Back from the visit. The customer is a start-up that places filling stations with small blenders of white spirit and light mineral oil. They want the first three in users' hands within four months, then 40 a year. They need a semi-automatic weigh filler for palletised drums and totes, worked by one operator.

**What stands on it**
- Four 200 litre drums (585 across, 880 high, 2 inch bung about 230 off centre, 50 clear) on a 1200 mm square pallet 150 high. All four are filled without moving the pallet.
- Single drums, straight on the deck.
- Totes 1200 x 1000 x 1160, inside floor 150 up.
- 1,500 kg at most, loaded by forklift from the front.

**What it must do**
- 25 drums or 7 totes an hour, each within 0.5 kg.
- Liquid never falls freely more than 250 mm, because of static, and nothing drips on drum tops.
- On a stop, or loss of air or power, flow ends and nothing drifts or drops.

**Where it works**
- Zone 1, on a floor that is hosed down.
- Under a 3.6 m ceiling; the fixed part within 2 x 2 m of floor. Moving parts may pass over the aisle.
- Deck no more than 320 mm up, or operators can't see into the bungs.
- 600 kg empty at most, for the users' goods lifts. No floor anchors.
- 400 V three-phase, air at 5 to 7 bar, product at up to 6 bar through a hose with a 1.5 inch ISO 2852 clamp. Filled, the hose weighs 10 kg and can tug with 100 N.

**Money and making**
They will pay about 45,000 euros, so it has to cost us under 28,000. We are a stainless fabrication shop: no budget for patterns or dies, and our largest mill travels 1 m.

---

**What the rates and heights ask for**

Twenty-five drums an hour is 144 s each. With 60 s for handling, 200 litres must pass in 84 s, or 2.4 L/s. At that rate a tote takes 417 s of its 514 s.

On a deck at 290 mm, drum tops stand at 1,170 alone and 1,320 on a pallet, and a tote's at 1,450. The filling head must therefore move up and down, and the liquid must be led nearly to the floor of each vessel. That means a lance.

**Weighing only the deck**

A flow meter would need correcting for each oil's density, so I weigh. If the arm stood on the scale too, every tug of the hose would count, so only the deck rests on the cells.

The lance still disturbs the reading. It is 40 mm across, and 800 mm of it under oil displaces 1.0 litre, or more than 0.8 kg. So it rises with the level. Switches mark the steps, and the last four are 100 to 120 mm apart, worth up to 0.13 kg.

Four 1 t shear beam cells sit on seats between the frame's tubes. On top of the frame they would lift the deck 50 mm, past the 320 limit. With the pallet flush with the deck's front and one side, the worst cell takes 4.8 of the 15 kN plus its share of the deck, about 5.2 kN. Rocker pins carry the deck. Four posts with 4 mm of play take a forklift's knock first.

A plain 20 mm plate would weigh 288 kg. A 5 mm plate on 80 x 40 x 4 tube comes to about 135 kg, and without that saving the 600 kg limit is lost. The more heavily loaded beam carries 8.5 kN over 1,130 mm: 1.20 kN m on 10.7 cm³ is 112 MPa, without help from the plate.

No floor mark holds a forklift to a few centimetres, so a rail across the deck's rear, 160 mm high, halts the load 58 mm short of the lift's lower housing. A pallet against it is flush with the deck's front. The rail stands on the deck, so what leans on it is still weighed whole. It is the same tube on two brackets 400 mm apart: 10 kN at its middle makes 1.0 kN m, or 93 MPa. A tote goes in with its 1,200 mm side fore and aft, since long forks would reach past the shorter side and meet the rail first.

**One column, and hands instead of motors**

A gantry would reach every bung, but needs two columns and two lifts kept in step. I choose one column behind the deck, with an arm that swings 90 degrees each way and a head that slides 900 mm along it. The front stays open to the forklift.

Cost decides the rest. Motors for swing and reach would each need explosion protection, a reducer and controls. The operator can push both, so they get only spring-applied brakes that air releases.

- **Swing:** 1,500 N at 136 mm radius holds 204 N m. A 100 N tug at the hose's inlet, up to 1,338 mm out, needs 134.
- **Reach:** a rail clamp holds 600 N against the same 100 N.

The arm is 120 x 60 x 5 tube. With head, lance and hose (about 60 kg) fully out, its root sees 1.0 kN m, or 21 MPa. Two opposed 32008 taper roller bearings carry the hub, 227 mm apart, with about 4.6 kN each.

The column is 150 x 150 x 6. It bends under 1.3 kN m, which lowers the lance by about 1.4 mm. With the arm square to the side, 0.5 kN m tries to tip the machine, a 100 N tug at the raised inlet adds under 0.3, and over 2 kN m holds it down, so it needs no anchors.

**Lift**

Carriage, arm, head and hose come to about 130 kg, or 1.3 kN. A 0.18 kW motor gives 1.27 N m. Through a 5:1 worm reducer at 0.86 that is 5.5 N m, and a Tr24 x 3 screw at 0.25 efficiency turns it into 2.9 kN. I rate it at 2.5 kN. The lead angle is 2.4 degrees, so the thread locks itself and needs no brake. A steel safety nut waits 2 mm under the bronze one.

The motor lies sideways, to the left. Pointing forward, it would hang over the deck's rear and clear each rear drum by only about 22 mm, even with the pallet 110 mm forward, and a drum rammed into the live motor could burn. Sideways, it is 80 mm behind a load that touches the rail, and the swing brake passes 30 mm in front of its terminal box.

The awkward load comes with the arm swung aside: 1.05 kN m over blocks 190 mm apart, shared by two, is 2.8 kN sideways on each. Friction alone holds rails and blocks there, so these M5 screws are class 12.9, tightened to 8.8 N m.

**Dive under a 3.6 m ceiling**

An ordinary cylinder on the mast's foot would reach 1,638 + 1,000 + 900 + 120 = 3,658 mm with its rod out and the lift up. A rodless one stays beside the mast. At 40 mm bore and 6 bar it gives 754 N, below its magnets' 920 N. Lance and hose weigh 235 N, and a spring-applied 600 N clamp holds them when air fails. Coming down, the lance gets only 1.5 bar.

**A valve at the tip**

A valve at the top would let the lance's contents run out afterwards, so it closes at the foot. The throat is 26 mm with a 10 mm stem: 452 mm², or 5.3 m/s at 2.4 L/s. Around the lance, a 50 mm bung leaves 707 mm² for air.

White spirit charges as it flows, so the trade allows 1 m/s until the outlet is covered: 0.86 L/s round the 14 mm rod in the 36 mm bore. The supply needs such a slow start.

Full lift takes about 0.3 s to close, in which up to 0.6 kg could pass, more than the tolerance. So there is a first step of 4 mm, where a 25 mm collar still fills the throat and leaves 40 mm² for the dribble.

Product at 6 bar pushes the plug open with 277 N. The 450 N spring holds it shut alone, and air adds 630 N. A tray slides under the raised tip for the last drops, and a switch frees it only when the tip is above its edge.

**Making forty a year**

Castings need patterns, so nearly everything is sawn tube, laser-cut plate and turned bar, welded. Wetted metal, deck, column and arm are 304 stainless, for the hosing. The base frame is painted S235, which saves money but will need touching up.

The lift's and the reach's guide seats are milled after welding, when the distortion is over; the dive rail lies straight on the mast. The arm's rails are 1,110 mm long and our mill travels 1 m, so each lies on two strips, 585 and 525 mm long, clocked to each other. The two screw housings are sawn and bored aluminium. Cylinders, rails, reducer and valves are catalogue parts, which helps towards the four months.

**Zone 1 and the wiring**

A flameproof cast box for all the controls would be heavy and dear. A folded cabinet kept under clean air by a purge unit can hold ordinary contactors and a PLC. Motor, coils, switches and load cells have their own protection.

Ten air tubes rise inside the column. Three leads join them outside it, and all thirteen loop for the lift and arch over the pivot. Two energy chains follow reach and dive. The scale cable has its own route.

**Assembly and service**

Frame, cells and deck come first, then the column with rails and carriage, the pivot, the screw and its drive, the arm, the mast and the lance. The lance is leak-tested on the bench, and its bonnet goes on last, over the rod's tapered end. The summing box sits behind the deck, so the corners are trimmed with the deck in place. Screw nut and upper bearing have grease nipples.

**Check against the brief**

- **Load, 1,500 kg:** met; 5.2 kN on a 1 t cell, good for 9.8, and 112 MPa in the beam, which yields at about 210.
- **All four drums:** open until the customer answers. The lance works from 443 to 1,265 mm from the pivot, so the rear drums' bungs must face away from the column. The front drums' bungs must face it, 730 to 790 mm from the pivot: turned straight outwards, the front left one has 27 mm of reach to spare even with the drums close together, and a forklift can miss by more to the side. Can the customer's users turn the empty drums? If not, the head must reach further both in and out.
- **Free fall, 250 mm:** missed, because nothing keeps the foot valve shut while the head is up. With the tray 20 mm above the vessel it is about 55 mm in a drum and 185 mm in a tote. With the lift at its top it is 440 mm in a single drum and 290 mm in a tote, so a switch that sees the vessel's top must free the foot valve. It has to see steel and plastic alike, beside the bung, and the head's sensor box has no port left for it.
- **Rate:** missed at 2.4 L/s. With 60 s for handling, the slow start brings drums to 154 s and totes to about 640 s, past 144 and 514, so the later flow must rise. A tote's first 220 litres take 256 s, which leaves 198 s for the other 780: about 4 L/s, or almost 9 m/s in the throat. Whether static allows that must still be checked.
- **Within 0.5 kg:** to be tested with product.
- **Drips:** tray and foot valve serve this; to be tested.
- **Stop, air or power loss:** the spring valve, brake, clamps and self-locking screw are sized for it; to be tested on the first unit.
- **Deck height:** met, 290 of 320 mm. **Ceiling:** met, 3.22 of 3.6 m at the boom's tip. **Floor:** met, 1.60 x 1.81 of 2 x 2 m.
- **Mass:** about 505 kg by estimate; to be weighed.
- **Zone 1:** designed for; to be assessed. The deck stands on glued-in cups and has no earth wire yet.
- **Hosing:** summing and junction boxes are IP66 and the motor IP55; sensor box, cabinet and pendant to be tested.
- **Supplies:** 400 V and the hose's clamp are met. At 5 bar of air the dive still lifts with 628 N against 235; the release pressures of brake and clamps must be confirmed.
- **Four months, then 40 a year:** not shown; delivery times and shop hours must be worked out.
- **Cost:** not costed; a priced parts list must be held against the 28,000 euros before release. The hand-moved axes, painted frame, purged cabinet and lack of castings serve it.

Weak spots: a load carried in more than 160 mm above the deck passes over the rail and can still strike the lift's housing or motor, so the forklift must come in low. Beside a live motor that isn't enough, and a taller guard is needed. A tote against the rail reaches 110 mm in under the swing's brake disc. Set for single drums, the lift holds that disc at about 1,385 mm, below the tote's top at 1,450, and the tote would strike it. The lift must therefore be at its top before a tote comes in, and nothing shows the driver yet that it is. The cabinet door must be shut for work, since it stands in the lowered arm's way.

The model that follows lacks five things, and all hold up its release:

1. Vessel switch: choose and fit it.
2. Product supply: set both flows.
3. Guard: stop raised loads short of the lift's housing and motor.
4. Lift signal: show the driver when the lift is at its top.
5. Deck earth: add a limp strap to the frame.

design.py (build123d, millimetres) builds the pieces and their assembly, and ends with product, the parts list, where each made piece names the folder of its shop programs. Its other words: bodies: what moves as one, the first standing still; joins: how the copies of a body hold; joints: a tree, each at 0 in the pose drawn; after: joints that move first; holds_by: the pair that keeps a setting, or hand, or load; stops: copies that meet at the end of a range; couples: gears, screws, belts and cables; cables: drawn only; order: each copy with the way it comes from, and how far; show: about six seconds of the product at work; beside: lies by the product; carries: the load of its use; yearly: how many are made in a year; spec: the ratings, loads, sizes and flows of such a product; drives: what moves each axis; tools: tool points with their payload; unit: two parts of one bought reducer or screw. Part 1 of 6:

FILE: design.py
"""Swing-arm weigh filler for palletised drums and totes: lift, swing, reach, dive, foot valve and drip tray."""

import math
from collections import defaultdict
from contextlib import contextmanager

from build123d import *


X, Y, Z = Vector(1, 0, 0), Vector(0, 1, 0), Vector(0, 0, 1)
CLEAR = {3: 3.4, 4: 4.5, 5: 5.5, 6: 6.6, 8: 9, 10: 11, 12: 13.5}  # clearance holes, ISO 273
COUNTERBORE = {6: 11, 8: 15}
PITCH = {3: 0.5, 4: 0.7, 5: 0.8, 6: 1, 8: 1.25, 10: 1.5, 12: 1.75, 20: 2.5}
AIR_PORT, AIR_PITCH = 9.73, 0.907  # G1/8
LARGE_PORT, LARGE_PITCH = 13.16, 1.337  # G1/4
BUTTON_HOLE, GLAND_HOLE = 22.3, 20.5  # IEC 60947-5-1 button, M20 gland
CLIP_T, CLIP_REACH = 2, 8  # cable clips: their band, and from the cable to the screw


def grid(dx, dy, x=0, y=0):
    """The four corners of a hole pattern."""
    return [(x + i * dx / 2, y + j * dy / 2) for i in (-1, 1) for j in (-1, 1)]


def row(count, pitch, middle=0):
    return [middle + (k - (count - 1) / 2) * pitch for k in range(count)]


def ring(count, d, start=0):
    return [(d / 2 * math.cos(a), d / 2 * math.sin(a)) for a in (math.radians(start + 360 * k / count) for k in range(count))]


LIFT_DOWN, LIFT_UP = 280, 120
SWING = 90
REACH_IN, REACH_OUT = 585, 315
DIVE, VALVE_LIFT, TRAY_STROKE = 900, 20, 100
DOOR_OPEN = 105

# Base frame
DECK = 1350
FRAME_TUBE = FRAME_W, FRAME_H, FRAME_WALL = 50, 100, 5
FRAME_LENGTH, FRAME_Z = 1600, 130
FRAME_TOP, FRAME_REAR, FRAME_IN = FRAME_Z + FRAME_H, FRAME_LENGTH - DECK / 2, DECK / 2 - FRAME_W
BEARER_LENGTH, BEARER_PITCH = FRAME_LENGTH - DECK - FRAME_W, 130
PAD_T, FOOT_PAD, FOOT_PAD_T, FOOT_INSET = 15, 110, 20, 62
FOOT_THREAD, FOOT_DISC, FOOT_HEIGHT = 20, 100, 160
SIDE_CLIPS, CROSS_CLIP = row(2, 400), 150

CELL_AT, CELL_Z = 565, 180
CELL_SEAT, SEAT_GUSSET, SEAT_GUSSET_AT = (120, 200), (110, 35, 8), 126
CELL_BODY, CELL_SPACER, CELL_BOLTS = 32, 6, (76.2, 101.6)  # 1 t shear beam, holes at 25.4
CELL_TOP = CELL_Z + CELL_SPACER + CELL_BODY
OVERLOAD_AT, OVERLOAD_GAP = 18, 0.6  # stops under the cells' free ends, set with a feeler gauge
PIN_D, PIN_WAIST, PIN_L, PIN_CROWN, PIN_SEAT = 17.6, 13, 30, 25, 18  # its crowns' radius is over half its length, so it rights itself
PIN_Z = CELL_TOP - CELL_BODY / 2
CUP_D, CUP_H, CUP_DEPTH, CUP_PLAY = 30, 13, 7, 0.1
SOCKET_D = 50
# Four posts of the deck hang free in lugs of the frame; they take a knock or a lift before the cells do
CHECK_Y, CHECK_Z, CHECK_D, CHECK_PLAY, CHECK_LUG, CHECK_WASHER = 250, 205, 25, 4, (90, 80), (13.5, 44, 4)
SUM_BOX, SUM_WALL, SUM_BOSS, SUM_X = (170, 90, 45), 4, 8, -260
SUM_MOUNTS, SUM_LID_SCREWS = grid(188, 70), grid(156, 76)
SUM_GLANDS = [(-1, -20), (-1, 20), (1, -20), (1, 20), (1, 0)]
BOARD, BOARD_T, BOARD_HOLES = (120, 64), 1.6, grid(110, 54)
BOARD_TERMINALS = grid(100, 23) + [(0, 22)]

# Deck
DECK_TOP, DECK_SKIRT, DECK_T, DECK_BEND = 290, 50, 5, 6.5
DECK_TUBE = BEAM_W, BEAM_H, BEAM_WALL = 80, 40, 4
BEAM_LENGTH, RIB_Y = 1300, row(5, 295)
BEAM_Z = DECK_TOP - DECK_T - BEAM_H
SOCKET_H, CHECK_L = BEAM_Z - PIN_Z - PIN_L + CUP_DEPTH, BEAM_Z - CHECK_Z + CHECK_PLAY
CORNER_LEG, CORNER_T = 45, 2
# The load stop: its rail's back, length and top above the deck; its brackets' foot, top and thickness, and their pitch
LOAD_STOP_Y, LOAD_STOP_L, LOAD_STOP_H, STOP_BRACKET, STOP_BRACKET_PITCH = 565, 560, 160, (70, 30, 10), 400

# Column
COLUMN_X, COLUMN_Y, COLUMN_TOP = 90, 790, 2190
COLUMN, COLUMN_WALL = 150, 6
COLUMN_Z, COLUMN_FRONT = FRAME_TOP + 2 * PAD_T, COLUMN_Y - COLUMN / 2
COLUMN_PAD, COLUMN_FLANGE = (320, 210), (300, 210)
FLANGE_BOLTS, FLANGE_DOWEL, FLANGE_DOWELS = grid(240, 70) + grid(240, 160), 10, [(-120, 57), (120, -57)]
GUSSET_T, GUSSET_H, GUSSET_SLOPE, GUSSET_W, RIB_W = 10, 310, 60, 50, 25
CAP_T, CAP_BOLTS = 12, grid(104, 104)
STRIP_W, STRIP_T, STRIP_Z, STRIP_LENGTH = 30, 12, 1255, 915
STRIP_FACE = COLUMN_FRONT - STRIP_T
COLUMN_CLIP_X, COLUMN_CLIP_Z, RISER_CLIP = -45, (1150, 1600), (-30, 1900)

# Profile rail, size 20 of ISO 12090
RAIL_W, RAIL_H, RAIL_WAIST, RAIL_PITCH, RAIL_SINK = 20, 17.5, 14.6, 60, 8.5
GUIDE_H, BLOCK_GAP, BLOCK_W, BLOCK_L, BLOCK_STEEL = 30, 4.6, 44, 77.5, 50.5
BLOCK_HOLES, BLOCK_THREAD = grid(36, 32), 6
BLOCK_SEAT, SEAT_STOCK = 23, 3  # milled for blocks after welding: from their middle to the shoulder, and what is taken off


def rail_holes(length, middle=0):
    return row(int((length - 14) // RAIL_PITCH) + 1, RAIL_PITCH, middle)


# Lift
LIFT_RAIL, LIFT_RAIL_Z, LIFT_GAUGE = 720, 1725, 100
SCREW_Y, SCREW_D, SCREW_LEAD, JOURNAL_D, DRIVE_D = 636, 24, 3, 20, 14
HOUSING_W, HOUSING_GRIP, REDUCER_GRIP = 140, 60, 46
LOWER_HOUSING, LOWER_Z, LOWER_BOLTS, LOWER_BORE = (120, 80), 1265, 50, 36
UPPER_HOUSING, UPPER_Z, UPPER_BOLTS, UPPER_BORE = (100, 65), 2095, 36, 30
BALL_BEARING, THRUST_BEARING = (20, 42, 12), (20, 47, 15.25)  # 6004 and 30204
THRUST_SEAT, BALL_SEAT = 16, BALL_BEARING[2]
SCREW_SEAL, SCREW_SEAL_SEAT = (20, 40, 7), 26  # under the thrust bearing
BEARING_CAP, BEARING_CAP_ROOM, BEARING_CAP_SCREWS = (65, 18), (36, 11), ring(4, 56, 45)
# Taper roller bearings: widths of cone and cup, rollers' diameter and number, slopes of race and rollers, apex, apex to roller
TAPER_BEARINGS = {(20, 47, 15.25): (14, 12, 6.3, 14, 13.134, 11.067, -77.809, 87.262), (40, 68, 19): (19, 14.5, 6.6, 22, 13.856, 12.358, -114.304, 126.157)}
THRUST_Z = UPPER_Z + UPPER_HOUSING[1] - THRUST_SEAT
NUT_D, NUT_H, NUT_FLANGE_T, NUT_SCREWS = 38, 50, 12, grid(48, 20)
SAFETY_NUT_D, SAFETY_NUT_H, WEAR_GAP, SAFETY_PIN_D, SAFETY_PINS = 32, 20, 2, 3, ring(2, 28)
NUT_NIPPLE = 1 - NUT_D / 2, 0, 29
WORM_RATIO, WORM_OFFSET, REDUCER_TOP, REDUCER_FACE, REDUCER_SCREWS = 5, 30, 58, 55, grid(48, 48)
REDUCER_Z = LOWER_Z - REDUCER_TOP
MOTOR_FLANGE, MOTOR_SPIGOT, MOTOR_BOLTS, MOTOR_SHAFT, MOTOR_SHAFT_L = 90, 60, ring(4, 75, 45), 11, 23  # IEC 63 B14
MOTOR_D, MOTOR_L = 122, 190
SWITCH_L, SWITCH_W, SWITCH_H = 30, 16, 12
SWITCH_HOLES, SWITCH_SINK, LIFT_SWITCH_Y, LIFT_COAST = (1, 10), 5, 830, 2

# Carriage and pivot
CARRIAGE_Z, CARRIAGE_GAP, CARRIAGE_T, CARRIAGE_W, BACK_T = 1655, 270, 20, 160, 15
CARRIAGE_MID, CARRIAGE_REAR = CARRIAGE_Z + CARRIAGE_T + CARRIAGE_GAP / 2, STRIP_FACE - GUIDE_H
LIFT_BLOCKS = grid(LIFT_GAUGE, 190)
PIVOT_Y, NOSE_R = 565, 55
CARRIAGE_CLIP_Y, CARRIAGE_CLIP_LEAN, ARM_CLIP, HANK_D = 645, 25, (12, 430), 28  # they hold the hank on each side of the swing
TAIL_X, TAIL_W, TAIL_END = -90, 22, 295
EAR_END, EAR_W = 172, 30  # for the swing's buffers
PIVOT_BEARING = SHAFT_D, SEAT_D, BEARING_T = 40, 68, 19  # 32008
HUB_D, HUB_BORE, HUB_L, HUB_SEAT, HUB_FLAT, HUB_RELIEF = 80, 45, 264, 28, 35, 61
SEAL_D, SEAL_T = 50, 8
SPACER_L = (CARRIAGE_GAP - HUB_L) / 2 + HUB_SEAT - BEARING_T
SLEEVE_L = SPACER_L + CARRIAGE_T + 2
SHAFT_HEAD, SHAFT_L, SHAFT_THREAD, SHAFT_PITCH, SHAFT_RELIEF = (52, 6), 326, 18, 1.5, (55, 255)
SPANNER_D, SPANNER_DEPTH, SPANNER_HOLES = 5, 5, ring(2, 25, 90)  # a pin spanner holds the shaft's head while its nut is set
SEAT_FIT, SHAFT_PLAY, HOUSING_FIT = 0.012, 0.02, 0.025  # k5, g6 and N7
SECTOR_R, SECTOR_T, SECTOR_BACK, SECTOR_BOSS, SECTOR_SCREWS = 150, 5, 22, (96, 80), grid(68, 50)  # the swing's brake
CALIPER_W, CALIPER_IN, CALIPER_OUT, CALIPER_SCREWS = 50, 120, 180, [(-14, 0), (14, 0)]
CALIPER_Z = CARRIAGE_Z - SECTOR_T / 2
REACH_BUFFER, SWING_BUFFER = (20, 15, 6, 8), (40, 30, 8, 10)  # diameter, height, stud and its length
EAR_FRONT = CALIPER_W / 2 + SWING_BUFFER[1]
SWING_BUFFERS = [(x, EAR_FRONT, CARRIAGE_T / 2) for x in (-SECTOR_R, SECTOR_R)]

# Arm
ARM_TUBE = ARM_W, ARM_H, ARM_WALL = 60, 120, 5
ROOT_T, ROOT_H, ROOT_SCREWS = 12, 196, grid(20, 164)
ROOT_DOWEL, ROOT_DOWELS, DOWEL_PRESS, DOWEL_PLAY = 6, [(0, -45), (0, 45)], 0.03, 0.02
ARM_ROOT, ARM_END, END_T = PIVOT_Y - HUB_FLAT - ROOT_T, -780, 10
ARM_Z = CARRIAGE_MID
ARM_LEFT, ARM_BOTTOM, ARM_TOP = COLUMN_X - ARM_W / 2, ARM_Z - ARM_H / 2, ARM_Z + ARM_H / 2
END_SCREWS = [(0, -25), (0, 25)]
REACH_RAIL, REACH_RAIL_Y, SIDE_RAIL_Z = 1110, -195, 1843
ARM_STRIP_W, ARM_STRIP_T = 25, 5  # welded on under each rail, and then faced
FRONT_STRIP, REAR_STRIP = (-REACH_RAIL / 2, RAIL_PITCH / 2), (RAIL_PITCH / 2, REACH_RAIL / 2)  # from and to along the rail: each is within the mill's travel
SIDE_SEAT, UNDER_SEAT = ARM_LEFT - ARM_STRIP_T, ARM_BOTTOM - ARM_STRIP_T
HANGER_T, HANGER_W = 15, 44
STOP_T, STOP_W, STOP_DROP = 10, 40, 80
DUCT_TUBE = DUCT_W, DUCT_H, DUCT_WALL = 100, 40, 4
DUCT_FRONT, DUCT_LENGTH, DUCT_SCREWS = -788, 1190, row(4, 360, -180)
GUARD_LENGTH, GUARD_H, GUARD_LIP = 1130, 135, 14
GUARD_SCREWS = row(5, 260)
SHEET_T, SHEET_BEND = 2, 2

# Pendant
PENDANT_W, PENDANT_H, PENDANT_DEPTH, PENDANT_T = 66, 215, 90, 3
PENDANT_Z, PENDANT_REAR = 1800, ARM_END - END_T
PENDANT_BUTTONS, PENDANT_SCREWS = row(4, 48, 8), (-95, 95)
PENDANT_GLAND = 38, 35
PENDANT_SEAL_W, PENDANT_SEAL_T, PENDANT_SEAL_SQUEEZE = 6, 5, 1.6
HANDLE_D, HANDLE_SPAN, HANDLE_RISE, HANDLE_BEND, HANDLE_AT = 10, 180, 40, 18, 77

# Head: saddle and mast
HEAD_Y, SADDLE_T, SADDLE_L, REACH_BLOCKS = -330, 15, 200, (-60, 60)
SADDLE_PAD = SADDLE_T - SEAT_STOCK
SADDLE_X, SADDLE_Z = SIDE_SEAT - GUIDE_H - SADDLE_PAD, UNDER_SEAT - GUIDE_H - SADDLE_PAD
SADDLE_H, SADDLE_W, SADDLE_RIB_T = 165, 88, 8
GRIP_D, GRIP_SPAN, GRIP_RISE, GRIP_BEND, GRIP_Z = 12, 120, 50, 24, 1782
RELEASE, RELEASE_Y, RELEASE_SCREWS = (30, 28, 18), -412, [(-6, -8), (-6, 8)]  # the button beside the grip that frees swing and reach
CLAMP_HOLES, CLAMP_PORT = grid(15, 32), (0, 48, 17)
MAST_TUBE = MAST_W, MAST_D, MAST_WALL = 100, 60, 5
MAST_X, MAST_Z, MAST_L, MAST_FOOT_T, MAST_CAP_T = SADDLE_X - MAST_W / 2, 1638, 999, 12, 8
MAST_LEFT, MAST_FRONT, MAST_TOP = MAST_X - MAST_W / 2, HEAD_Y - MAST_D / 2, MAST_Z + MAST_L
MAST_PLATE_LEFT, MAST_PLATE_FRONT, MAST_PLATE_REAR, MAST_FOOT_RIGHT = -76, -102, 34, 92
FIN_Y, FIN_Z, FIN_KNEE, FIN_W, FIN_T = -346, 2015, 150, 34, 6
CHAIN_SHELF, CHAIN_SHELF_Z, LUG_T = (116, 52), 2088, 6
CHAIN_LUG, CHAIN_LUG_Z = (61, 54), 2200
SENSOR_BOX, SENSOR_BOX_AT, SENSOR_BOX_SCREWS = (30, 150, 18), (-21, 1915), [(0, -66), (0, 66)]
SENSOR_PORTS = [(x, y) for y in row(4, 28) for x in (-7, 7)]
DIVE_RAIL, DIVE_SWITCH_GAP, DIVE_SWITCH_Z, MAST_CLIP = 1020, 2, (1710, 2085, 2300, 2400, 2520, 2626), (-18, 2200)  # the top switch closes only once the tip is above the tray
DIVE_RAIL_Z, DIVE_BLOCK_Z, DIVE_CLAMP_Z = MAST_Z + 1 + DIVE_RAIL / 2, 1679, 1738  # block and clamp
RODLESS_Y, RODLESS_D, RODLESS_BORE, RODLESS_CAP, RODLESS_END, RODLESS_BUMPER, RODLESS_PLAY = -397, 42, 40, 46, 26, 3, 0.5
RODLESS_SLIDER, RODLESS_FLANGE, RODLESS_SCREWS, SLIDER_SCREWS = (70, 92), (52, 76, 18), grid(36, 62), grid(40, 44)
RODLESS_L = DIVE + RODLESS_SLIDER[1] + 2 * (RODLESS_END + RODLESS_BUMPER)
RODLESS_Z = MAST_TOP + MAST_CAP_T + RODLESS_FLANGE[2] - RODLESS_L
SLIDER_Z = RODLESS_Z + (RODLESS_L - DIVE) / 2
# The slider drives the slide by a block in a window, and floats every other way
DRIVE_BLOCK, SLIDER_FLOAT, DRIVE_PLAY = (54, 60, 10), 3, 0.6

# Energy chains: width, height, pitch, bend radius
ARM_CHAIN, ARM_CHAIN_BEND_Y, ARM_CHAIN_END_Y = (72, 34, 40, 60), -805, -180
ARM_CHAIN_RUN = 280  # of its upper run stays straight over the whole reach
DIVE_CHAIN, DIVE_CHAIN_X, DIVE_CHAIN_Y, DIVE_CHAIN_TOP = (40, 24, 30, 55), -178, -272, 2272
CHAIN_FOOT, CHAIN_SCREW, CHAIN_WAY, CHAIN_BUSH, ARM_CHAIN_SCREWS = 28, 18, 19, 22, (-18, 18)

# Lance slide
LANCE_X, LANCE_Y = -205, -350
SLIDE_X, SLIDE_T, SLIDE_Z, SLIDE_FRONT, SLIDE_REAR = MAST_LEFT - GUIDE_H, 10, 1646, -438, -300
SHELF_Z, SHELF_T, SHELF_HALF, SHELF_REAR = 1795, 10, 48, 104
WEB_T, WEB_H, WEB_L, WEB_Y = 6, 95, 75, -394
YOKE_POSTS, YOKE_D = grid(68, 36), 12
VALVE_CYLINDER, VALVE_CYLINDER_SCREWS, COLLAR_D = (54, 170), grid(38, 38), 35  # ISO 15552, bore 40
VALVE_PORTS, VALVE_STROKE = (14, 95, 156), 25  # the seat ends the stroke, not the cylinder
PISTON_SHOULDER, PISTON_THREAD = 30 + VALVE_STROKE - VALVE_LIFT, 24  # WH of ISO 15552 and the unused stroke; AM

# Lance and foot valve
LANCE_D, LANCE_WALL, TIP_Z = 40, 2, 610
LANCE_BORE = LANCE_D - 2 * LANCE_WALL
BODY_Z, BODY_D, BODY_L, BODY_FLANGE, BODY_FLANGE_T, BODY_NECK = 1575, 60, 108, 90, 8, 6
BODY_TOP = BODY_Z + BODY_L
INLET_H, INLET_FLOOR, INLET_WAY, INLET_D, INLET_BORE, INLET_L, FERRULE_D = 50, 20, 32, 38.1, 34.8, 55, 50.5  # ISO 2852 clamp ferrule, 1.5 inch
BONNET_SPIGOT, O_RING, O_GROOVE, O_RING_AT = 15, (32, 2.5), 3.15, -8
ROD_D, ROD_SEAL_D, ROD_SEAL_H, ROD_SEAL_ROOM, ROD_RING_D, ROD_RING_T = 14, 22, 5, 6, 25, 6
GLAND_D, GLAND_T, GLAND_NOSE, GLAND_SCREWS = 60, 5, 2, [(0, -24), (0, 24)]
YOKE_L = SHELF_Z - BODY_TOP - BODY_FLANGE_T
PLUG_D, PLUG_H, PLUG_THREAD, PLUG_FLATS = 38, 16, 13, (22, 7)  # flats: across, and how long
PLUG_SEAL_H, PLUG_SEAL_BORE, PLUG_SEAL_SQUEEZE, PLUG_SEAL_STRETCH = 6, 14, 0.7, 0.5
PLUG_SLEEVE_L, STEM_D, PLUG_STUD, ROD_STUD, SPIDER_T, DRIBBLE_GAP, DRIBBLE_L = 44, 10, 11, 18, 4, 0.5, 7
SEAT_Z, SEAT_L, SEAT_THROAT, SEAT_BORE, SEAT_LIP = TIP_Z + PLUG_H + PLUG_SEAL_H - PLUG_SEAL_SQUEEZE, 60, 10, 26, 28
SEAT_LIP_H, SEAT_LIP_ROOT = 0.6, 30  # the lip stands on a flat land
ROD_Z, ROD_TOP, ROD_LEAD_IN = SEAT_Z + PLUG_SLEEVE_L + SPIDER_T, 1724, (2.6, 10)  # the lead-in for the U-cup, from inside its free lip: length and angle
STEM_FLATS, TOMMY_D, ROD_TOMMY = (8, 15, 24), 5, 32  # flats: across, from and to
COUPLING_D, COUPLING_L, COUPLING_STUD, STUD_RELIEF = 20, 38, 14, 2.5

# Lance guide and drip tray
HEAD_PLATE_Z, HEAD_PLATE_T, HEAD_PLATE_LEFT, HEAD_PLATE_RIGHT, HEAD_PLATE_W = 1530, 10, -48, 305, 100
HANGER_RODS, HANGER_ROD_D, HANGER_BORE = grid(60, 40, 7, -352), 16, 8.5
HANGER_ROD_L = MAST_Z - MAST_FOOT_T - HEAD_PLATE_Z - HEAD_PLATE_T
BUSH_D, BUSH_H, BUSH_SPIGOT, BUSH_SCREWS = 72, 25, 50, ring(3, 60, 180)
TRAY_L, TRAY_W, TRAY_HIGH, TRAY_LOW, TRAY_PLATE_T = 122, 100, 60, 38, 6
TRAY_X, TRAY_Z, TRAY_AXIS, TRAY_GAUGE = -250, 1455, 1477, 64
DRAIN_D, DRAIN_PITCH, DRAIN_Z = 10, 1, 7.5
TRAY_ROD_D, GUIDE_ROD_L, CROSSBAR = 15, 342, (84, 20, 6)
GUIDE_POST, GUIDE_POSTS, POST_DROP = 22, grid(76, TRAY_GAUGE, 38, LANCE_Y), 70
NOSE_POST, NOSE_X, TRAY_SWITCH_AT = (8, 32), 64, -122

# Hose boom: raked, and turned to the right, so that the lance passes under it at any height of the lift
POST_TUBE = POST_W, _, POST_WALL = 70, 70, 4
POST_FOOT_T, POST_L = 10, 808
BOOM_TUBE = BOOM_W, _, BOOM_WALL = 50, 50, 2.5
BOOM_Z, BOOM_L, BOOM_RISE, BOOM_TURN, BOOM_EYES = 2985, 810, 15, 18, row(4, 170, 490)
BOOM_MITRE = math.degrees(math.atan(math.tan(math.radians(BOOM_TURN)) / math.cos(math.radians(BOOM_RISE))))

# Air gear and junction box on the column
AIR_SHELF_Z, AIR_SHELF, AIR_SHELF_T, AIR_SHELF_BEND = 900, (205, 260, 120), 4, 5
MANIFOLD, MANIFOLD_Z, MANIFOLD_SCREWS, MANIFOLD_INLET = (70, 236, 30), 768, [(0, -110), (0, 110)], (-22, -118, 15)
VALVE_STATIONS, VALVE_PORT_Y, VALVE_H, VALVE_PLATE_H = row(8, 25), (-11, 11), 35, 20
REGULATOR_X, REGULATOR_SCREWS = -60, [(-16, 0), (16, 0)]
FILTER_AT, FILTER_SCREWS = (752, 590), [(-13, 0), (13, 0)]
TUBE_IN_Z, TUBE_OUT_Z, DUCT_OUTLET_Y, TUBE_WAY, GROMMET_BORE = 1030, 2000, -70, 50, 42  # where the air tubes pass
JUNCTION, JUNCTION_WALL, JUNCTION_Z = (120, 280, 135), 8, 720
JUNCTION_SCREWS, JUNCTION_LUG_T, JUNCTION_LID_SCREWS = grid(100, 300), 10, grid(104, 264)
# Glands of the junction box: top (1) or bottom (-1), thread, place
JUNCTION_GLANDS = [(1, 20, -26, 45), (1, 20, -26, 100), *[(1, 12, 24, z) for z in row(4, 25, 78)], (-1, 20, 26, 45), (-1, 20, 26, 100)]

# Control cabinet and its stand
CABINET_W, CABINET_H, CABINET_DEPTH = 420, 480, 178
CABINET_X, CABINET_REAR, CABINET_Z, CABINET_LIP = 675, 1050, 1295, 25
CABINET_T, CABINET_BEND = 3, 4
CABINET_FRONT, CABINET_FLOOR = CABINET_REAR - CABINET_DEPTH - SHEET_T, CABINET_Z - CABINET_H / 2
CABINET_GLANDS, CABINET_GLAND_AT = row(7, 44), 135
LEG_TUBE = LEG_W, _, _ = 40, 40, 4
LEG_PITCH, LEG_PLATE, LEG_PLATE_T, LEG_SCREWS = 360, (56, 120), 8, (-44, 44)
STAND_PAD, STAND_PAD_X, STAND_BOLTS = (180, 76), 495, grid(140, 44)
STAND_PLATE_T, STAND_PLATE_X, LEG_CLIP_Z = 12, (400, 885), (450, 850)
LEG_Y = FRAME_REAR + PAD_T + STAND_PLATE_T + LEG_W / 2
DOOR_DEPTH, GASKET_T, GASKET_W, GASKET_SQUEEZE = 25, 5, 6, 1.3
HINGE_OUT, HINGE_Z, HINGE_FIXED, HINGE_MOVING = 8, (-160, 160), [(20, -8), (20, -22)], [(-12, 8), (-12, 22)]
HINGE_X, HINGE_Y = CABINET_X - CABINET_W / 2 - HINGE_OUT, CABINET_FRONT - 2
DOOR_FACE = CABINET_FRONT - GASKET_T + GASKET_SQUEEZE - SHEET_T - DOOR_DEPTH
INDICATOR, INDICATOR_AT, INDICATOR_SCREWS = (170, 85, 80), (-30, 65), grid(186, 60)
DOOR_BUTTONS = [(x, y) for y in (-75, -135) for x in row(3, 80, -30)] + [(-30, -190)]
DOOR_PULL_D, DOOR_PULL_SPAN, DOOR_PULL_RISE, DOOR_PULL_BEND, DOOR_PULL_AT = 8, 100, 34, 14, (135, 0)
LATCH_AT, LATCH_TONGUE, LATCH_WING, LATCH_RAMP = (162, -85), 34, 50, 2.4
MAIN_SWITCH_AT, VENT_AT = (-20, 65), (190, 140)  # in the right wall
PURGE, PURGE_Y, PURGE_SCREWS = (200, 160, 80), -100, grid(170, 130)  # keeps the cabinet under clean air; on its back
PANEL, PANEL_T, PANEL_STANDOFF, PANEL_SCREWS = (360, 410), 4, 20, grid(330, 380)
PANEL_EARTH = 0, -185
DIN_L, DIN_ROWS, DIN_SCREWS = 320, (135, 0, -130), (-152, 152)  # TH 35 x 7.5 of IEC 60715


# ---------------------------------------------------------------- features that many pieces share

BASE = (Align.CENTER, Align.CENTER, Align.MIN)


def at(x=0, y=0, z=0, up=Z, along=None):
    """A place whose z axis is `up`; on an upright face its y axis points to the sky."""
    return Location(Plane((x, y, z), x_dir=along or (X if abs(up.Z) > 0.5 else Z.cross(up)), z_dir=up))


def holes(d, depth, way, points):
    """Holes from each point along `way`."""
    with Locations(*[at(*p, up=way) for p in points]):
        Cylinder(d / 2, depth, align=BASE, mode=Mode.SUBTRACT)


def tapped(d, depth, way, points, pitch=None):
    """Blind tapped holes: the thread, and the tap drill running on beyond it."""
    pitch = pitch or PITCH[d]
    holes(d, depth, way, points)
    holes(round(d - pitch, 1), depth + 3 * pitch, way, points)


def block(x, y, z, mode=Mode.ADD):
    """A box between the limits x, y and z."""
    with Locations((x[0], y[0], z[0])):
        Box(x[1] - x[0], y[1] - y[0], z[1] - z[0], align=Align.MIN, mode=mode)


def boss(d, z0, z1, points=((0, 0),), mode=Mode.ADD):
    with Locations(*[(*p, z0) for p in points]):
        Cylinder(d / 2, z1 - z0, align=BASE, mode=mode)


def spin(*points, mode=Mode.ADD):
    """Revolves a half section of (radius, height) about z."""
    revolve(Plane.XZ * Face(Wire.make_polygon(points)), Axis.Z, mode=mode)


def hexagon(flats, z0, z1, mode=Mode.ADD):
    extrude(Face(Wire.make_polygon([(*p, z0) for p in ring(6, flats / math.cos(math.pi / 6))])), z1 - z0, dir=Z, mode=mode)


def box_section(w, h, wall, length):
    """Hollow section along z, with the corner radii of cold-formed tube."""
    with BuildSketch() as section:
        RectangleRounded(w, h, 2 * wall)
        RectangleRounded(w - 2 * wall, h - 2 * wall, wall, mode=Mode.SUBTRACT)
    extrude(section.sketch, length)


def mitre(z, angle, beyond, bevel=0):
    """Saws the bar off at z, slanted about y and bevelled about x; beyond is 1 at its far end and -1 at its near end."""
    split(bisect_by=Plane((0, 0, z), z_dir=Vector(-math.tan(math.radians(angle)), -math.tan(math.radians(bevel)), 1) * beyond), keep=Keep.BOTTOM)


def spanner_flats(across, z0, z1):
    for side in (-1, 1):
        block(sorted((side * across / 2, side * 2 * across)), (-2 * across, 2 * across), (z0, z1), Mode.SUBTRACT)


def outline(points, radius=0):
    """A flat outline through the points, its corners rounded."""
    with BuildSketch(mode=Mode.PRIVATE) as flat:
        add(Face(Wire.make_polygon(points)))
        if radius:
            fillet(flat.vertices(), radius)
    return flat.sketch


def rectangle(x, y, radius=0):
    return outline([(x[0], y[0]), (x[1], y[0]), (x[1], y[1]), (x[0], y[1])], radius)


def centred(w, h, radius=0):
    return rectangle((-w / 2, w / 2), (-h / 2, h / 2), radius)


def plate(shape, t, *patterns):
    """Extrudes an outline and pierces it with patterns of (diameter, points)."""
    extrude(shape, t, dir=Z)
    for d, points in patterns:
        holes(d, t, Z, points)


def flat_frame(w, h, width, t, radius=0):
    extrude(centred(w, h, radius), t, dir=Z)
    extrude(centred(w - 2 * width, h - 2 * width, 6), t, dir=Z, mode=Mode.SUBTRACT)


def pan(w, h, t, r, flanges):
    """Sheet w x h over all on z = 0, with flanges {side: height} folded up. Where two meet they are welded shut, and the bead isn't drawn"""
    reach = {side: (w if side[1] == "X" else h) / 2 - (r + t) * (side in flanges) for side in ("+X", "-X", "+Y", "-Y")}
    block((-reach["-X"], reach["+X"]), (-reach["-Y"], reach["+Y"]), (0, t))
    turn = ["+X", "+Y", "-X", "-Y"]
    for side, height in flanges.items():
        k = turn.index(side)
        left, right = turn[(k + 1) % 4], turn[k - 1]
        ears = [(r - 0.2) * (s in flanges) for s in (right, left)]
        frame = Rot(0, 0, 90 * k) * Pos(reach[side], 0, r + t)
        with BuildSketch(Plane.XZ.offset(-reach[left]), mode=Mode.PRIVATE) as bend:
            Circle(r + t)
            Circle(r, mode=Mode.SUBTRACT)
            Rectangle(r + t, r + t, align=(Align.MIN, Align.MAX), mode=Mode.INTERSECT)
        add(frame * Solid.extrude(bend.sketch.face(), -Y * (reach[left] + reach[right])))
        add(frame * Solid.make_box(t, reach[left] + reach[right] + sum(ears), height - r - t, Plane((r, -reach[right] - ears[0], 0))))


def pull_handle(d, span, rise, bend):
    """A rod bent to a U, its feet on z = 0 along y."""
    with BuildLine(Plane.YZ, mode=Mode.PRIVATE) as path:
        FilletPolyline((-span / 2, 0), (-span / 2, rise), (span / 2, rise), (span / 2, 0), radius=bend)
    sweep(Face(Wire.make_circle(d / 2, Plane((0, -span / 2, 0)))), path.wire())


# ---------------------------------------------------------------- base frame and deck


def frame_rail(length):
    """A frame tube, mitred at both ends; its long side is +x."""
    box_section(*FRAME_TUBE, length)
    mitre(FRAME_W / 2, -45, -1)
    mitre(length - FRAME_W / 2, 45, 1)


def make_side_rail():
    with BuildPart() as rail:
        frame_rail(FRAME_LENGTH)
        holes(4, FRAME_WALL, X, [(-FRAME_W / 2, 0, FRAME_LENGTH / 2 + z) for z in SIDE_CLIPS])
    return rail.part


def make_end_rail():
    with BuildPart() as rail:
        frame_rail(DECK)
    return rail.part


def make_cross_rail():
    with BuildPart() as rail:
        box_section(*FRAME_TUBE, 2 * FRAME_IN)
        holes(5, FRAME_WALL, -X, [(FRAME_W / 2, y, FRAME_IN + SUM_X + x) for x, y in SUM_MOUNTS])
        holes(4, FRAME_WALL, X, [(-FRAME_W / 2, 0, FRAME_IN + CROSS_CLIP)])
    return rail.part


def make_column_bearer():
    with BuildPart() as bearer:
        box_section(*FRAME_TUBE, BEARER_LENGTH)
        holes(6, FRAME_WALL, Y, [(0, -FRAME_H / 2, BEARER_LENGTH / 2)])  # vent for welding
    return bearer.part


def make_foot_pad():
    with BuildPart() as pad:
        plate(rectangle((-FOOT_INSET, FOOT_PAD - FOOT_INSET), (-FOOT_INSET, FOOT_PAD - FOOT_INSET), 4), FOOT_PAD_T, (FOOT_THREAD, [(0, 0)]))
    return pad.part


def make_cell_seat():
    """Origin under the load pin; the cell runs along +y."""
    edge = FRAME_IN - CELL_AT
    with BuildPart() as seat:
        plate(rectangle((-CELL_SEAT[0] / 2, CELL_SEAT[0] / 2), (-edge, CELL_SEAT[1] - edge), 4), PAD_T, (12, [(0, y) for y in (*CELL_BOLTS, OVERLOAD_AT)]))
    return seat.part


def make_seat_gusset():
    reach, drop, t = SEAT_GUSSET
    with BuildPart() as piece:
        plate(outline([(0, 0), (0, -drop), (20, -drop), (reach, -10), (reach, 0)]), t)
    return piece.part


def make_stand_pad():
    with BuildPart() as pad:
        plate(centred(*STAND_PAD, 6), PAD_T, (10, STAND_BOLTS))
    return pad.part


def make_column_pad():
    with BuildPart() as pad:
        plate(centred(*COLUMN_PAD, 8), PAD_T, (12, FLANGE_BOLTS), (FLANGE_DOWEL - DOWEL_PRESS, FLANGE_DOWELS), (60, [(0, 0)]))
    return pad.part


def make_summing_board():
    with BuildPart() as board:
        plate(centred(*BOARD), BOARD_T, (3.2, BOARD_HOLES))
    return board.part


def make_deck_plate():
    with BuildPart() as deck:
        pan(DECK, DECK, DECK_T, DECK_BEND, dict.fromkeys(("+X", "-X", "+Y", "-Y"), DECK_SKIRT))
    return deck.part


def make_deck_corner():
    """An angle that closes the skirt's corner."""
    with BuildPart() as corner:
        pan(CORNER_LEG, DECK_SKIRT, CORNER_T, SHEET_BEND, {"+X": CORNER_LEG})
    return corner.part


def make_stop_bracket():
    """Stands on the deck over its rear rib; x runs to the rear and y up."""
    foot, top, t = STOP_BRACKET
    with BuildPart() as bracket:
        plate(outline([(0, 0), (foot, 0), (top, LOAD_STOP_H), (0, LOAD_STOP_H)]), t)
    return bracket.part


def make_load_stop():
    with BuildPart() as stop:
        box_section(*DECK_TUBE, LOAD_STOP_L)
    return stop.part


def make_deck_beam():
    with BuildPart() as beam:
        box_section(*DECK_TUBE, BEAM_LENGTH)
    return beam.part


def make_deck_rib():
    with BuildPart() as rib:
        box_section(*DECK_TUBE, 2 * CELL_AT - BEAM_W)
        holes(6, BEAM_WALL, Y, [(0, -BEAM_H / 2, CELL_AT - BEAM_W / 2)])  # vent for welding
    return rib.part


def make_deck_socket():
    r, cup = SOCKET_D / 2, (CUP_D + CUP_PLAY) / 2
    with BuildPart() as socket:
        spin((0, 0), (r, 0), (r, SOCKET_H - 1), (r - 1, SOCKET_H), (cup + 1, SOCKET_H), (cup, SOCKET_H - 1), (cup, SOCKET_H - CUP_H), (0, SOCKET_H - CUP_H))
    return socket.part


def make_check_lug():
    """Origin on its post's axis; the side rail lies toward +x."""
    edge = FRAME_IN - CELL_AT
    with BuildPart() as lug:
        plate(rectangle((edge - CHECK_LUG[0], edge), (-CHECK_LUG[1] / 2, CHECK_LUG[1] / 2), 4), PAD_T, (CHECK_D + 2 * CHECK_PLAY, [(0, 0)]))
    return lug.part


def make_check_post():
    with BuildPart() as post:
        boss(CHECK_D, 0, CHECK_L)
        tapped(12, 20, Z, [(0, 0, 0)])
    return post.part


# ---------------------------------------------------------------- column, lift and boom

# Each switch sees the tail's leading edge, just before the end of the travel
LIFT_SWITCH_Z = CARRIAGE_Z - LIFT_DOWN + LIFT_COAST, CARRIAGE_Z + CARRIAGE_T + LIFT_UP - LIFT_COAST


def make_column():
    side = COLUMN / 2
    with BuildPart() as column:
        box_section(COLUMN, COLUMN, COLUMN_WALL, COLUMN_TOP - COLUMN_Z)
        with Locations((0, 0, -COLUMN_Z)):
            holes(6, COLUMN_WALL, X, [(-side, x, MANIFOLD_Z + y) for x, y in MANIFOLD_SCREWS])
            holes(5, COLUMN_WALL, X, [(-side, FILTER_AT[0] - COLUMN_Y + x, FILTER_AT[1]) for x, _ in FILTER_SCREWS])
            holes(4, COLUMN_WALL, X, [(-side, LIFT_SWITCH_Y - COLUMN_Y + y, z) for y in SWITCH_HOLES for z in LIFT_SWITCH_Z])
            holes(4, COLUMN_WALL, -Y, [(COLUMN_CLIP_X, side, z) for z in COLUMN_CLIP_Z])
            holes(4, COLUMN_WALL, -X, [(side, *RISER_CLIP)])
            holes(6, COLUMN_WALL, -X, [(side, x, JUNCTION_Z + y) for x, y in JUNCTION_SCREWS])
            holes(TUBE_WAY, COLUMN_WALL, X, [(-side, 0, TUBE_IN_Z)])
            holes(TUBE_WAY, COLUMN_WALL, -X, [(side, 0, TUBE_OUT_Z)])
    return column.part


def make_column_flange():
    with BuildPart() as flange:
        plate(centred(*COLUMN_FLANGE, 8), PAD_T, (CLEAR[12], FLANGE_BOLTS), (FLANGE_DOWEL + DOWEL_PLAY, FLANGE_DOWELS), (60, [(0, 0)]))
    return flange.part


def gusset(width):
    plate(outline([(0, 0), (width, 0), (width, GUSSET_H - GUSSET_SLOPE), (12, GUSSET_H), (0, GUSSET_H)]), GUSSET_T)


def make_side_gusset():
    with BuildPart() as piece:
        gusset(GUSSET_W)
    return piece.part


def make_narrow_gusset():
    with BuildPart() as piece:
        gusset(RIB_W)
    return piece.part


def make_column_cap():
    with BuildPart() as cap:
        plate(centred(COLUMN, COLUMN, 2 * COLUMN_WALL), CAP_T, (10, CAP_BOLTS))
    return cap.part


HOUSING_BOLT_Z = [z + size[1] / 2 + s * pitch / 2 for z, size, pitch in ((LOWER_Z, LOWER_HOUSING, LOWER_BOLTS), (UPPER_Z, UPPER_HOUSING, UPPER_BOLTS)) for s in (-1, 1)]


def make_rail_strip():
    with BuildPart() as strip:
        block((-STRIP_W / 2, STRIP_W / 2), (0, STRIP_T), (0, STRIP_LENGTH))
        holes(5, STRIP_T, Y, [(0, 0, z - STRIP_Z) for z in rail_holes(LIFT_RAIL, LIFT_RAIL_Z)])
        holes(8, STRIP_T, Y, [(0, 0, z - STRIP_Z) for z in HOUSING_BOLT_Z])
    return strip.part


def bearing_housing(size, bolts, seat, seat_depth, bore, from_below=False):
    """A block on the rail strips, origin on the screw's axis in its underside."""
    depth, height = size
    rear, r = STRIP_FACE - SCREW_Y, (seat - HOUSING_FIT) / 2
    block((-HOUSING_W / 2, HOUSING_W / 2), (rear - depth, rear), (0, height))
    way = [(0, 0), (r + 0.5, 0), (r, 0.5), (r, seat_depth), (bore / 2, seat_depth), (bore / 2, height), (0, height)]
    spin(*[(x, z if from_below else height - z) for x, z in way], mode=Mode.SUBTRACT)
    points = [(x, rear - depth, z) for x, z in grid(LIFT_GAUGE, bolts, 0, height / 2)]
    holes(CLEAR[8], depth, Y, points)
    holes(COUNTERBORE[8], depth - HOUSING_GRIP, Y, points)


def make_lower_housing():
    with BuildPart() as housing:
        bearing_housing(LOWER_HOUSING, LOWER_BOLTS, BALL_BEARING[1], BALL_SEAT, LOWER_BORE, from_below=True)
        top = [(*p, LOWER_HOUSING[1]) for p in REDUCER_SCREWS]
        holes(CLEAR[6], LOWER_HOUSING[1], -Z, top)
        holes(COUNTERBORE[6], LOWER_HOUSING[1] - REDUCER_GRIP, -Z, top)
    return housing.part


def make_upper_housing():
    top = UPPER_HOUSING[1]
    with BuildPart() as housing:
        bearing_housing(UPPER_HOUSING, UPPER_BOLTS, THRUST_BEARING[1], THRUST_SEAT, UPPER_BORE)
        holes(SCREW_SEAL[1], SCREW_SEAL_SEAT, -Z, [(0, 0, top)])
        tapped(4, 10, -Z, [(*p, top) for p in BEARING_CAP_SCREWS])
    return housing.part


def make_bearing_cap():
    """Closes the thrust bearing's room, and takes its grease nipple."""
    (d, height), (room, depth) = BEARING_CAP, BEARING_CAP_ROOM
    with BuildPart() as cap:
        spin((room / 2, 0), (d / 2, 0), (d / 2, height - 0.5), (d / 2 - 0.5, height), (0, height), (0, depth), (room / 2, depth))
        holes(6, height, Z, [(0, 0)])
        holes(CLEAR[4], height, Z, BEARING_CAP_SCREWS)
    return cap.part


def make_post_foot():
    with BuildPart() as foot:
        plate(centred(COLUMN - 10, COLUMN - 10, 8), POST_FOOT_T, (CLEAR[10], CAP_BOLTS), (25, [(0, 0)]))
    return foot.part


def make_post():
    with BuildPart() as post:
        box_section(*POST_TUBE, POST_L)
    return post.part


def make_boom():
    """Along z, with +y up; its root, at z = BOOM_W, is sawn to lie on the post's face."""
    with BuildPart() as boom:
        box_section(*BOOM_TUBE, BOOM_L + BOOM_W)
        mitre(BOOM_W, BOOM_MITRE, -1, BOOM_RISE)
    return boom.part


def make_air_shelf():
    """The upright leg lies on z = 0, its y pointing up to the shelf."""
    reach, height, width = AIR_SHELF
    with BuildPart() as shelf:
        pan(width, height, AIR_SHELF_T, AIR_SHELF_BEND, {"+Y": reach})
        holes(CLEAR[6], AIR_SHELF_T, Z, [(x, y + MANIFOLD_Z - AIR_SHELF_Z + height / 2) for x, y in MANIFOLD_SCREWS])
        holes(CLEAR[5], AIR_SHELF_T, -Y, [(y, height / 2, COLUMN_X - COLUMN / 2 - REGULATOR_X - x) for x, y in REGULATOR_SCREWS])
    return shelf.part


# ---------------------------------------------------------------- carriage and pivot

SCREW_AT = (0, SCREW_Y - PIVOT_Y)


def carriage_outline():
    """A plate that tapers from the back plate to a round nose about the pivot."""
    rear = CARRIAGE_REAR - PIVOT_Y
    with BuildSketch(mode=Mode.PRIVATE) as shape:
        Circle(NOSE_R)
        slope = math.atan2(rear - 40, CARRIAGE_W / 2) - math.acos(NOSE_R / math.hypot(rear - 40, CARRIAGE_W / 2))
        half = [(NOSE_R * math.cos(slope), NOSE_R * math.sin(slope)), (CARRIAGE_W / 2, rear - 40), (CARRIAGE_W / 2, rear)]
        Polygon(*half, *[(-x, y) for x, y in half[::-1]], align=None)
    return shape.sketch


def make_carriage_top():
    with BuildPart() as top:
        plate(carriage_outline(), CARRIAGE_T, (SEAL_D + 0.02, [(0, 0)]), (SCREW_D + 6, [SCREW_AT]))
        tapped(4, 8, -X, [(CARRIAGE_W / 2, CARRIAGE_CLIP_Y - PIVOT_Y, CARRIAGE_T / 2)])
    return top.part


def make_carriage_bottom():
    """Its ears take the swing's buffers; its tail runs back beside the column, past the limit switches."""
    rear, ear = CARRIAGE_REAR - PIVOT_Y, EAR_FRONT + EAR_W
    with BuildPart() as bottom:
        plate(outline([(-EAR_END, EAR_FRONT), (EAR_END, EAR_FRONT), (EAR_END, ear), (CARRIAGE_W / 2 + 10, rear), (TAIL_X, rear), (TAIL_X, TAIL_END), (TAIL_X - TAIL_W, TAIL_END),
                       (TAIL_X - TAIL_W, rear - 5), (-EAR_END, ear)], 4), CARRIAGE_T)
        plate(carriage_outline(), CARRIAGE_T, (SHAFT_D + 0.05, [(0, 0)]), (NUT_D + 0.6, [SCREW_AT]), (8, SECTOR_SCREWS), (6, [(x, y + SCREW_AT[1]) for x, y in NUT_SCREWS]))
        tapped(8, 14, Y, SWING_BUFFERS)
    return bottom.part


def make_carriage_back():
    """The blocks' two seats face +z."""
    with BuildPart() as back:
        plate(centred(CARRIAGE_W, CARRIAGE_GAP), BACK_T, (CLEAR[5], [(x + v, y + u) for x, y in LIFT_BLOCKS for u, v in BLOCK_HOLES]))
        for side in (-1, 1):
            block(sorted((side * (LIFT_GAUGE / 2 - BLOCK_SEAT), side * CARRIAGE_W / 2)), (-CARRIAGE_GAP / 2, CARRIAGE_GAP / 2), (BACK_T - SEAT_STOCK, BACK_T), Mode.SUBTRACT)
    return back.part


def make_pivot_shaft():
    r, (head, head_t), (low, high), neck = SHAFT_D / 2, SHAFT_HEAD, SHAFT_RELIEF, SHAFT_L - SHAFT_THREAD
    seat = r - SHAFT_PLAY / 2
    with BuildPart() as shaft:
        spin((0, -head_t), (head / 2 - 1, -head_t), (head / 2, 1 - head_t), (head / 2, 0), (seat, 0), (seat, low), (r - 0.5, low + 2), (r - 0.5, high - 2), (seat, high), (seat, neck - 5),
             (r - 1.2, neck - 3), (r - 1.2, neck), (r, neck + 1.5), (r, SHAFT_L - 1.5), (r - 1.5, SHAFT_L), (0, SHAFT_L))
        holes(SPANNER_D, SPANNER_DEPTH, Z, [(*p, -head_t) for p in SPANNER_HOLES])
        with Locations(*[(*p, SPANNER_DEPTH - head_t) for p in SPANNER_HOLES]):
            Cone(SPANNER_D / 2, 0, 0.3 * SPANNER_D, align=BASE, mode=Mode.SUBTRACT)  # the drill's point
    return shaft.part


def make_pivot_hub():
    """Origin in its middle; the arm's flat faces -y."""
    end, seat = HUB_L / 2, (SEAT_D - HOUSING_FIT) / 2
    half = [(HUB_D / 2, end - 1), (HUB_D / 2 - 1, end), (seat + 1, end), (seat, end - 1), (seat, end - HUB_SEAT), (HUB_RELIEF / 2, end - HUB_SEAT),
            (HUB_RELIEF / 2, end - HUB_SEAT - 4), (HUB_BORE / 2, end - HUB_SEAT - 4)]
    with BuildPart() as hub:
        spin(*half, *[(r, -z) for r, z in half[::-1]])
        block((-HUB_D / 2, HUB_D / 2), (-HUB_D, -HUB_FLAT), (-ROOT_H / 2 - 1, ROOT_H / 2 + 1), Mode.SUBTRACT)
        holes(10, HUB_FLAT - 10, Y, [(x, -HUB_FLAT, z) for x, z in ROOT_SCREWS])
        holes(ROOT_DOWEL - DOWEL_PRESS, HUB_FLAT, Y, [(x, -HUB_FLAT, z) for x, z in ROOT_DOWELS])
    return hub.part


def seal_sleeve(length):
    """Bears on a bearing's cone and carries the lip seal."""
    out, bore = SEAL_D / 2 - 0.02, SHAFT_D / 2 + 0.04
    spin((bore + 0.5, 0), (out - 1, 0), (out, 1), (out, length - 1), (out - 1, length), (bore + 0.5, length), (bore, length - 0.5), (bore, 0.5))


def make_pivot_spacer():
    with BuildPart() as spacer:
        seal_sleeve(SPACER_L)
    return spacer.part


def make_pivot_sleeve():
    with BuildPart() as sleeve:
        seal_sleeve(SLEEVE_L)
    return sleeve.part


def make_brake_sector():
    with BuildPart() as sector:
        with BuildSketch(mode=Mode.PRIVATE) as shape:
            Circle(SECTOR_R)
            split(bisect_by=Plane.XZ.offset(-SECTOR_BACK), keep=Keep.TOP)
            fillet(shape.vertices().group_by(Axis.Y)[-1], 3)
            RectangleRounded(*SECTOR_BOSS, 6)
        plate(shape.sketch, SECTOR_T, (SHAFT_HEAD[0] + 4, [(0, 0)]), (CLEAR[8], SECTOR_SCREWS))
    return sector.part


# ---------------------------------------------------------------- arm and pendant

STOP_Y = HEAD_Y - SADDLE_L / 2 - REACH_OUT - REACH_BUFFER[1]
HANGER_Y = PIVOT_Y - CALIPER_OUT
BUFFER_Z = SADDLE_Z + SADDLE_PAD / 2
DUCT_TOP = ARM_TOP + DUCT_H


def make_arm():
    """Along z from the root; +y is up."""
    rail = [ARM_ROOT - y for y in rail_holes(REACH_RAIL, REACH_RAIL_Y)]
    with BuildPart() as arm:
        box_section(*ARM_TUBE, ARM_ROOT - ARM_END)
        holes(5, ARM_WALL, X, [(-ARM_W / 2, SIDE_RAIL_Z - ARM_Z, z) for z in rail])
        holes(5, ARM_WALL, Y, [(0, -ARM_H / 2, z) for z in rail])
        holes(5, ARM_WALL, -Y, [(0, ARM_H / 2, ARM_ROOT - y) for y in DUCT_SCREWS])
        holes(4, ARM_WALL, -Y, [(ARM_CLIP[0], ARM_H / 2, ARM_ROOT - ARM_CLIP[1])])
    return arm.part


def arm_strip(start, end):
    """In the rail's own frame: its seat is z = 0."""
    block((start, end), (-ARM_STRIP_W / 2, ARM_STRIP_W / 2), (-ARM_STRIP_T, 0))
    holes(5, ARM_STRIP_T, -Z, [(x, 0) for x in rail_holes(REACH_RAIL) if start < x < end])


def make_front_strip():
    with BuildPart() as strip:
        arm_strip(*FRONT_STRIP)
    return strip.part


def make_rear_strip():
    with BuildPart() as strip:
        arm_strip(*REAR_STRIP)
    return strip.part


def make_arm_root():
    with BuildPart() as root:
        plate(centred(ARM_W + 10, ROOT_H, 5), ROOT_T, (CLEAR[10], ROOT_SCREWS), (ROOT_DOWEL + DOWEL_PLAY, ROOT_DOWELS))
    return root.part

def make_arm_end():
    with BuildPart() as end:
        plate(centred(ARM_W, ARM_H, 2 * ARM_WALL), END_T, (8, END_SCREWS))
    return end.part


def make_caliper_hanger():
    """Hangs under the arm; it carries the swing brake and the reach's inner buffer."""
    with BuildPart() as hanger:
        plate(rectangle((-HANGER_W / 2, HANGER_W / 2), (CALIPER_Z - 25 - ARM_BOTTOM, 0)), HANGER_T,
              (CLEAR[6], [(x, CALIPER_Z - ARM_BOTTOM + y) for x, y in CALIPER_SCREWS]), (6, [(0, BUFFER_Z - ARM_BOTTOM)]))
    return hanger.part


def make_reach_stop():
    with BuildPart() as stop:
        plate(rectangle((-STOP_W / 2, STOP_W / 2), (-STOP_DROP, 0)), STOP_T, (6, [(0, BUFFER_Z - ARM_BOTTOM)]))
    return stop.part


def make_duct():
    """Along z from its front end; the energy chain lies on it."""
    guard = [GUARD_LENGTH / 2 + y for y in GUARD_SCREWS]
    with BuildPart() as duct:
        box_section(*DUCT_TUBE, DUCT_LENGTH)
        holes(CLEAR[5], DUCT_WALL, Y, [(0, -DUCT_H / 2, y - DUCT_FRONT) for y in DUCT_SCREWS])
        holes(14, DUCT_WALL, -Y, [(0, DUCT_H / 2, y - DUCT_FRONT) for y in DUCT_SCREWS])  # for the driver
        holes(4, DUCT_WALL, -Y, [(x, DUCT_H / 2, ARM_CHAIN_END_Y + CHAIN_SCREW - DUCT_FRONT) for x in ARM_CHAIN_SCREWS])
        holes(TUBE_WAY, DUCT_WALL, -Y, [(0, DUCT_H / 2, DUCT_OUTLET_Y - DUCT_FRONT)])
        for side in (-1, 1):
            holes(4, DUCT_WALL, X * -side, [(side * DUCT_W / 2, 0, z) for z in guard])
    return duct.part


def make_chain_guard():
    with BuildPart() as guard:
        pan(GUARD_LENGTH, GUARD_H, SHEET_T, SHEET_BEND, {"+Y": GUARD_LIP})
        holes(CLEAR[4], SHEET_T, Z, [(x, (DUCT_H - GUARD_H) / 2) for x in GUARD_SCREWS])
    return guard.part


def make_pendant_back():
    with BuildPart() as back:
        plate(centred(PENDANT_W, PENDANT_H - 2 * SHEET_T - 1), END_T, (CLEAR[8], [(x, y + ARM_Z - PENDANT_Z) for x, y in END_SCREWS]))
        for side in (-1, 1):
            tapped(5, 10, X * -side, [(side * PENDANT_W / 2, y, END_T / 2) for y in PENDANT_SCREWS])
    return back.part


def make_pendant_seal():
    """Stuck on the back plate; the housing squeezes its rim as it slides on."""
    with BuildPart() as seal:
        flat_frame(PENDANT_W + 2 * PENDANT_SEAL_SQUEEZE, PENDANT_H + 2 * (PENDANT_SEAL_SQUEEZE - SHEET_T), PENDANT_SEAL_W, PENDANT_SEAL_T)
    return seal.part


def make_pendant_face():
    with BuildPart() as face:
        pan(PENDANT_W, PENDANT_H, SHEET_T, SHEET_BEND, dict.fromkeys(("+Y", "-Y"), PENDANT_DEPTH))
        holes(BUTTON_HOLE, SHEET_T, Z, [(0, y) for y in PENDANT_BUTTONS])
    return face.part


def pendant_side(*more):
    """x runs from the rear edge to the front."""
    plate(rectangle((0, PENDANT_DEPTH), (-PENDANT_H / 2, PENDANT_H / 2), SHEET_T + SHEET_BEND), PENDANT_T, (CLEAR[5], [(END_T / 2, y) for y in PENDANT_SCREWS]), *more)


def make_pendant_left():
    with BuildPart() as side:
        pendant_side()
    return side.part


def make_pendant_right():
    with BuildPart() as side:
        pendant_side((GLAND_HOLE, [PENDANT_GLAND]), (CLEAR[5], [(HANDLE_AT, y) for y in row(2, HANDLE_SPAN)]))
    return side.part


def make_handle():
    with BuildPart() as handle:
        pull_handle(HANDLE_D, HANDLE_SPAN, HANDLE_RISE, HANDLE_BEND)
        tapped(5, 9, Z, [(0, y, 0) for y in row(2, HANDLE_SPAN)])
    return handle.part


# ---------------------------------------------------------------- saddle and mast

RODLESS_X = SLIDE_X + SLIDER_FLOAT + RODLESS_SLIDER[0] / 2
RODLESS_ON_MAST = RODLESS_X - MAST_X, RODLESS_Y - HEAD_Y
DIVE_SWITCH_X = RODLESS_X + RODLESS_SLIDER[0] / 2 + DIVE_SWITCH_GAP + SWITCH_L / 2
REACH_BLOCK_HOLES = [(b + u, v) for b in REACH_BLOCKS for u, v in BLOCK_HOLES]


def make_mast():
    with BuildPart() as mast:
        box_section(*MAST_TUBE, MAST_L)
        holes(5, MAST_WALL, X, [(-MAST_W / 2, 0, z) for z in rail_holes(DIVE_RAIL, DIVE_RAIL_Z - MAST_Z)])
        holes(4, MAST_WALL, Y, [(DIVE_SWITCH_X - MAST_X + x, -MAST_D / 2, z - MAST_Z) for x in SWITCH_HOLES for z in DIVE_SWITCH_Z])
        holes(4, MAST_WALL, Y, [(MAST_CLIP[0] - MAST_X, -MAST_D / 2, MAST_CLIP[1] - MAST_Z)])
        holes(4, MAST_WALL, Y, [(SENSOR_BOX_AT[0] - MAST_X, -MAST_D / 2, SENSOR_BOX_AT[1] - MAST_Z + y) for _, y in SENSOR_BOX_SCREWS])
    return mast.part


def make_mast_foot():
    """The dive cylinder's lower end is free to slide in it."""
    with BuildPart() as foot:
        plate(rectangle((MAST_PLATE_LEFT, MAST_FOOT_RIGHT), (MAST_PLATE_FRONT, MAST_PLATE_REAR), 5), MAST_FOOT_T,
              (RODLESS_CAP + RODLESS_PLAY, [RODLESS_ON_MAST]), (8, [(x - MAST_X, y - HEAD_Y) for x, y in HANGER_RODS]))
    return foot.part
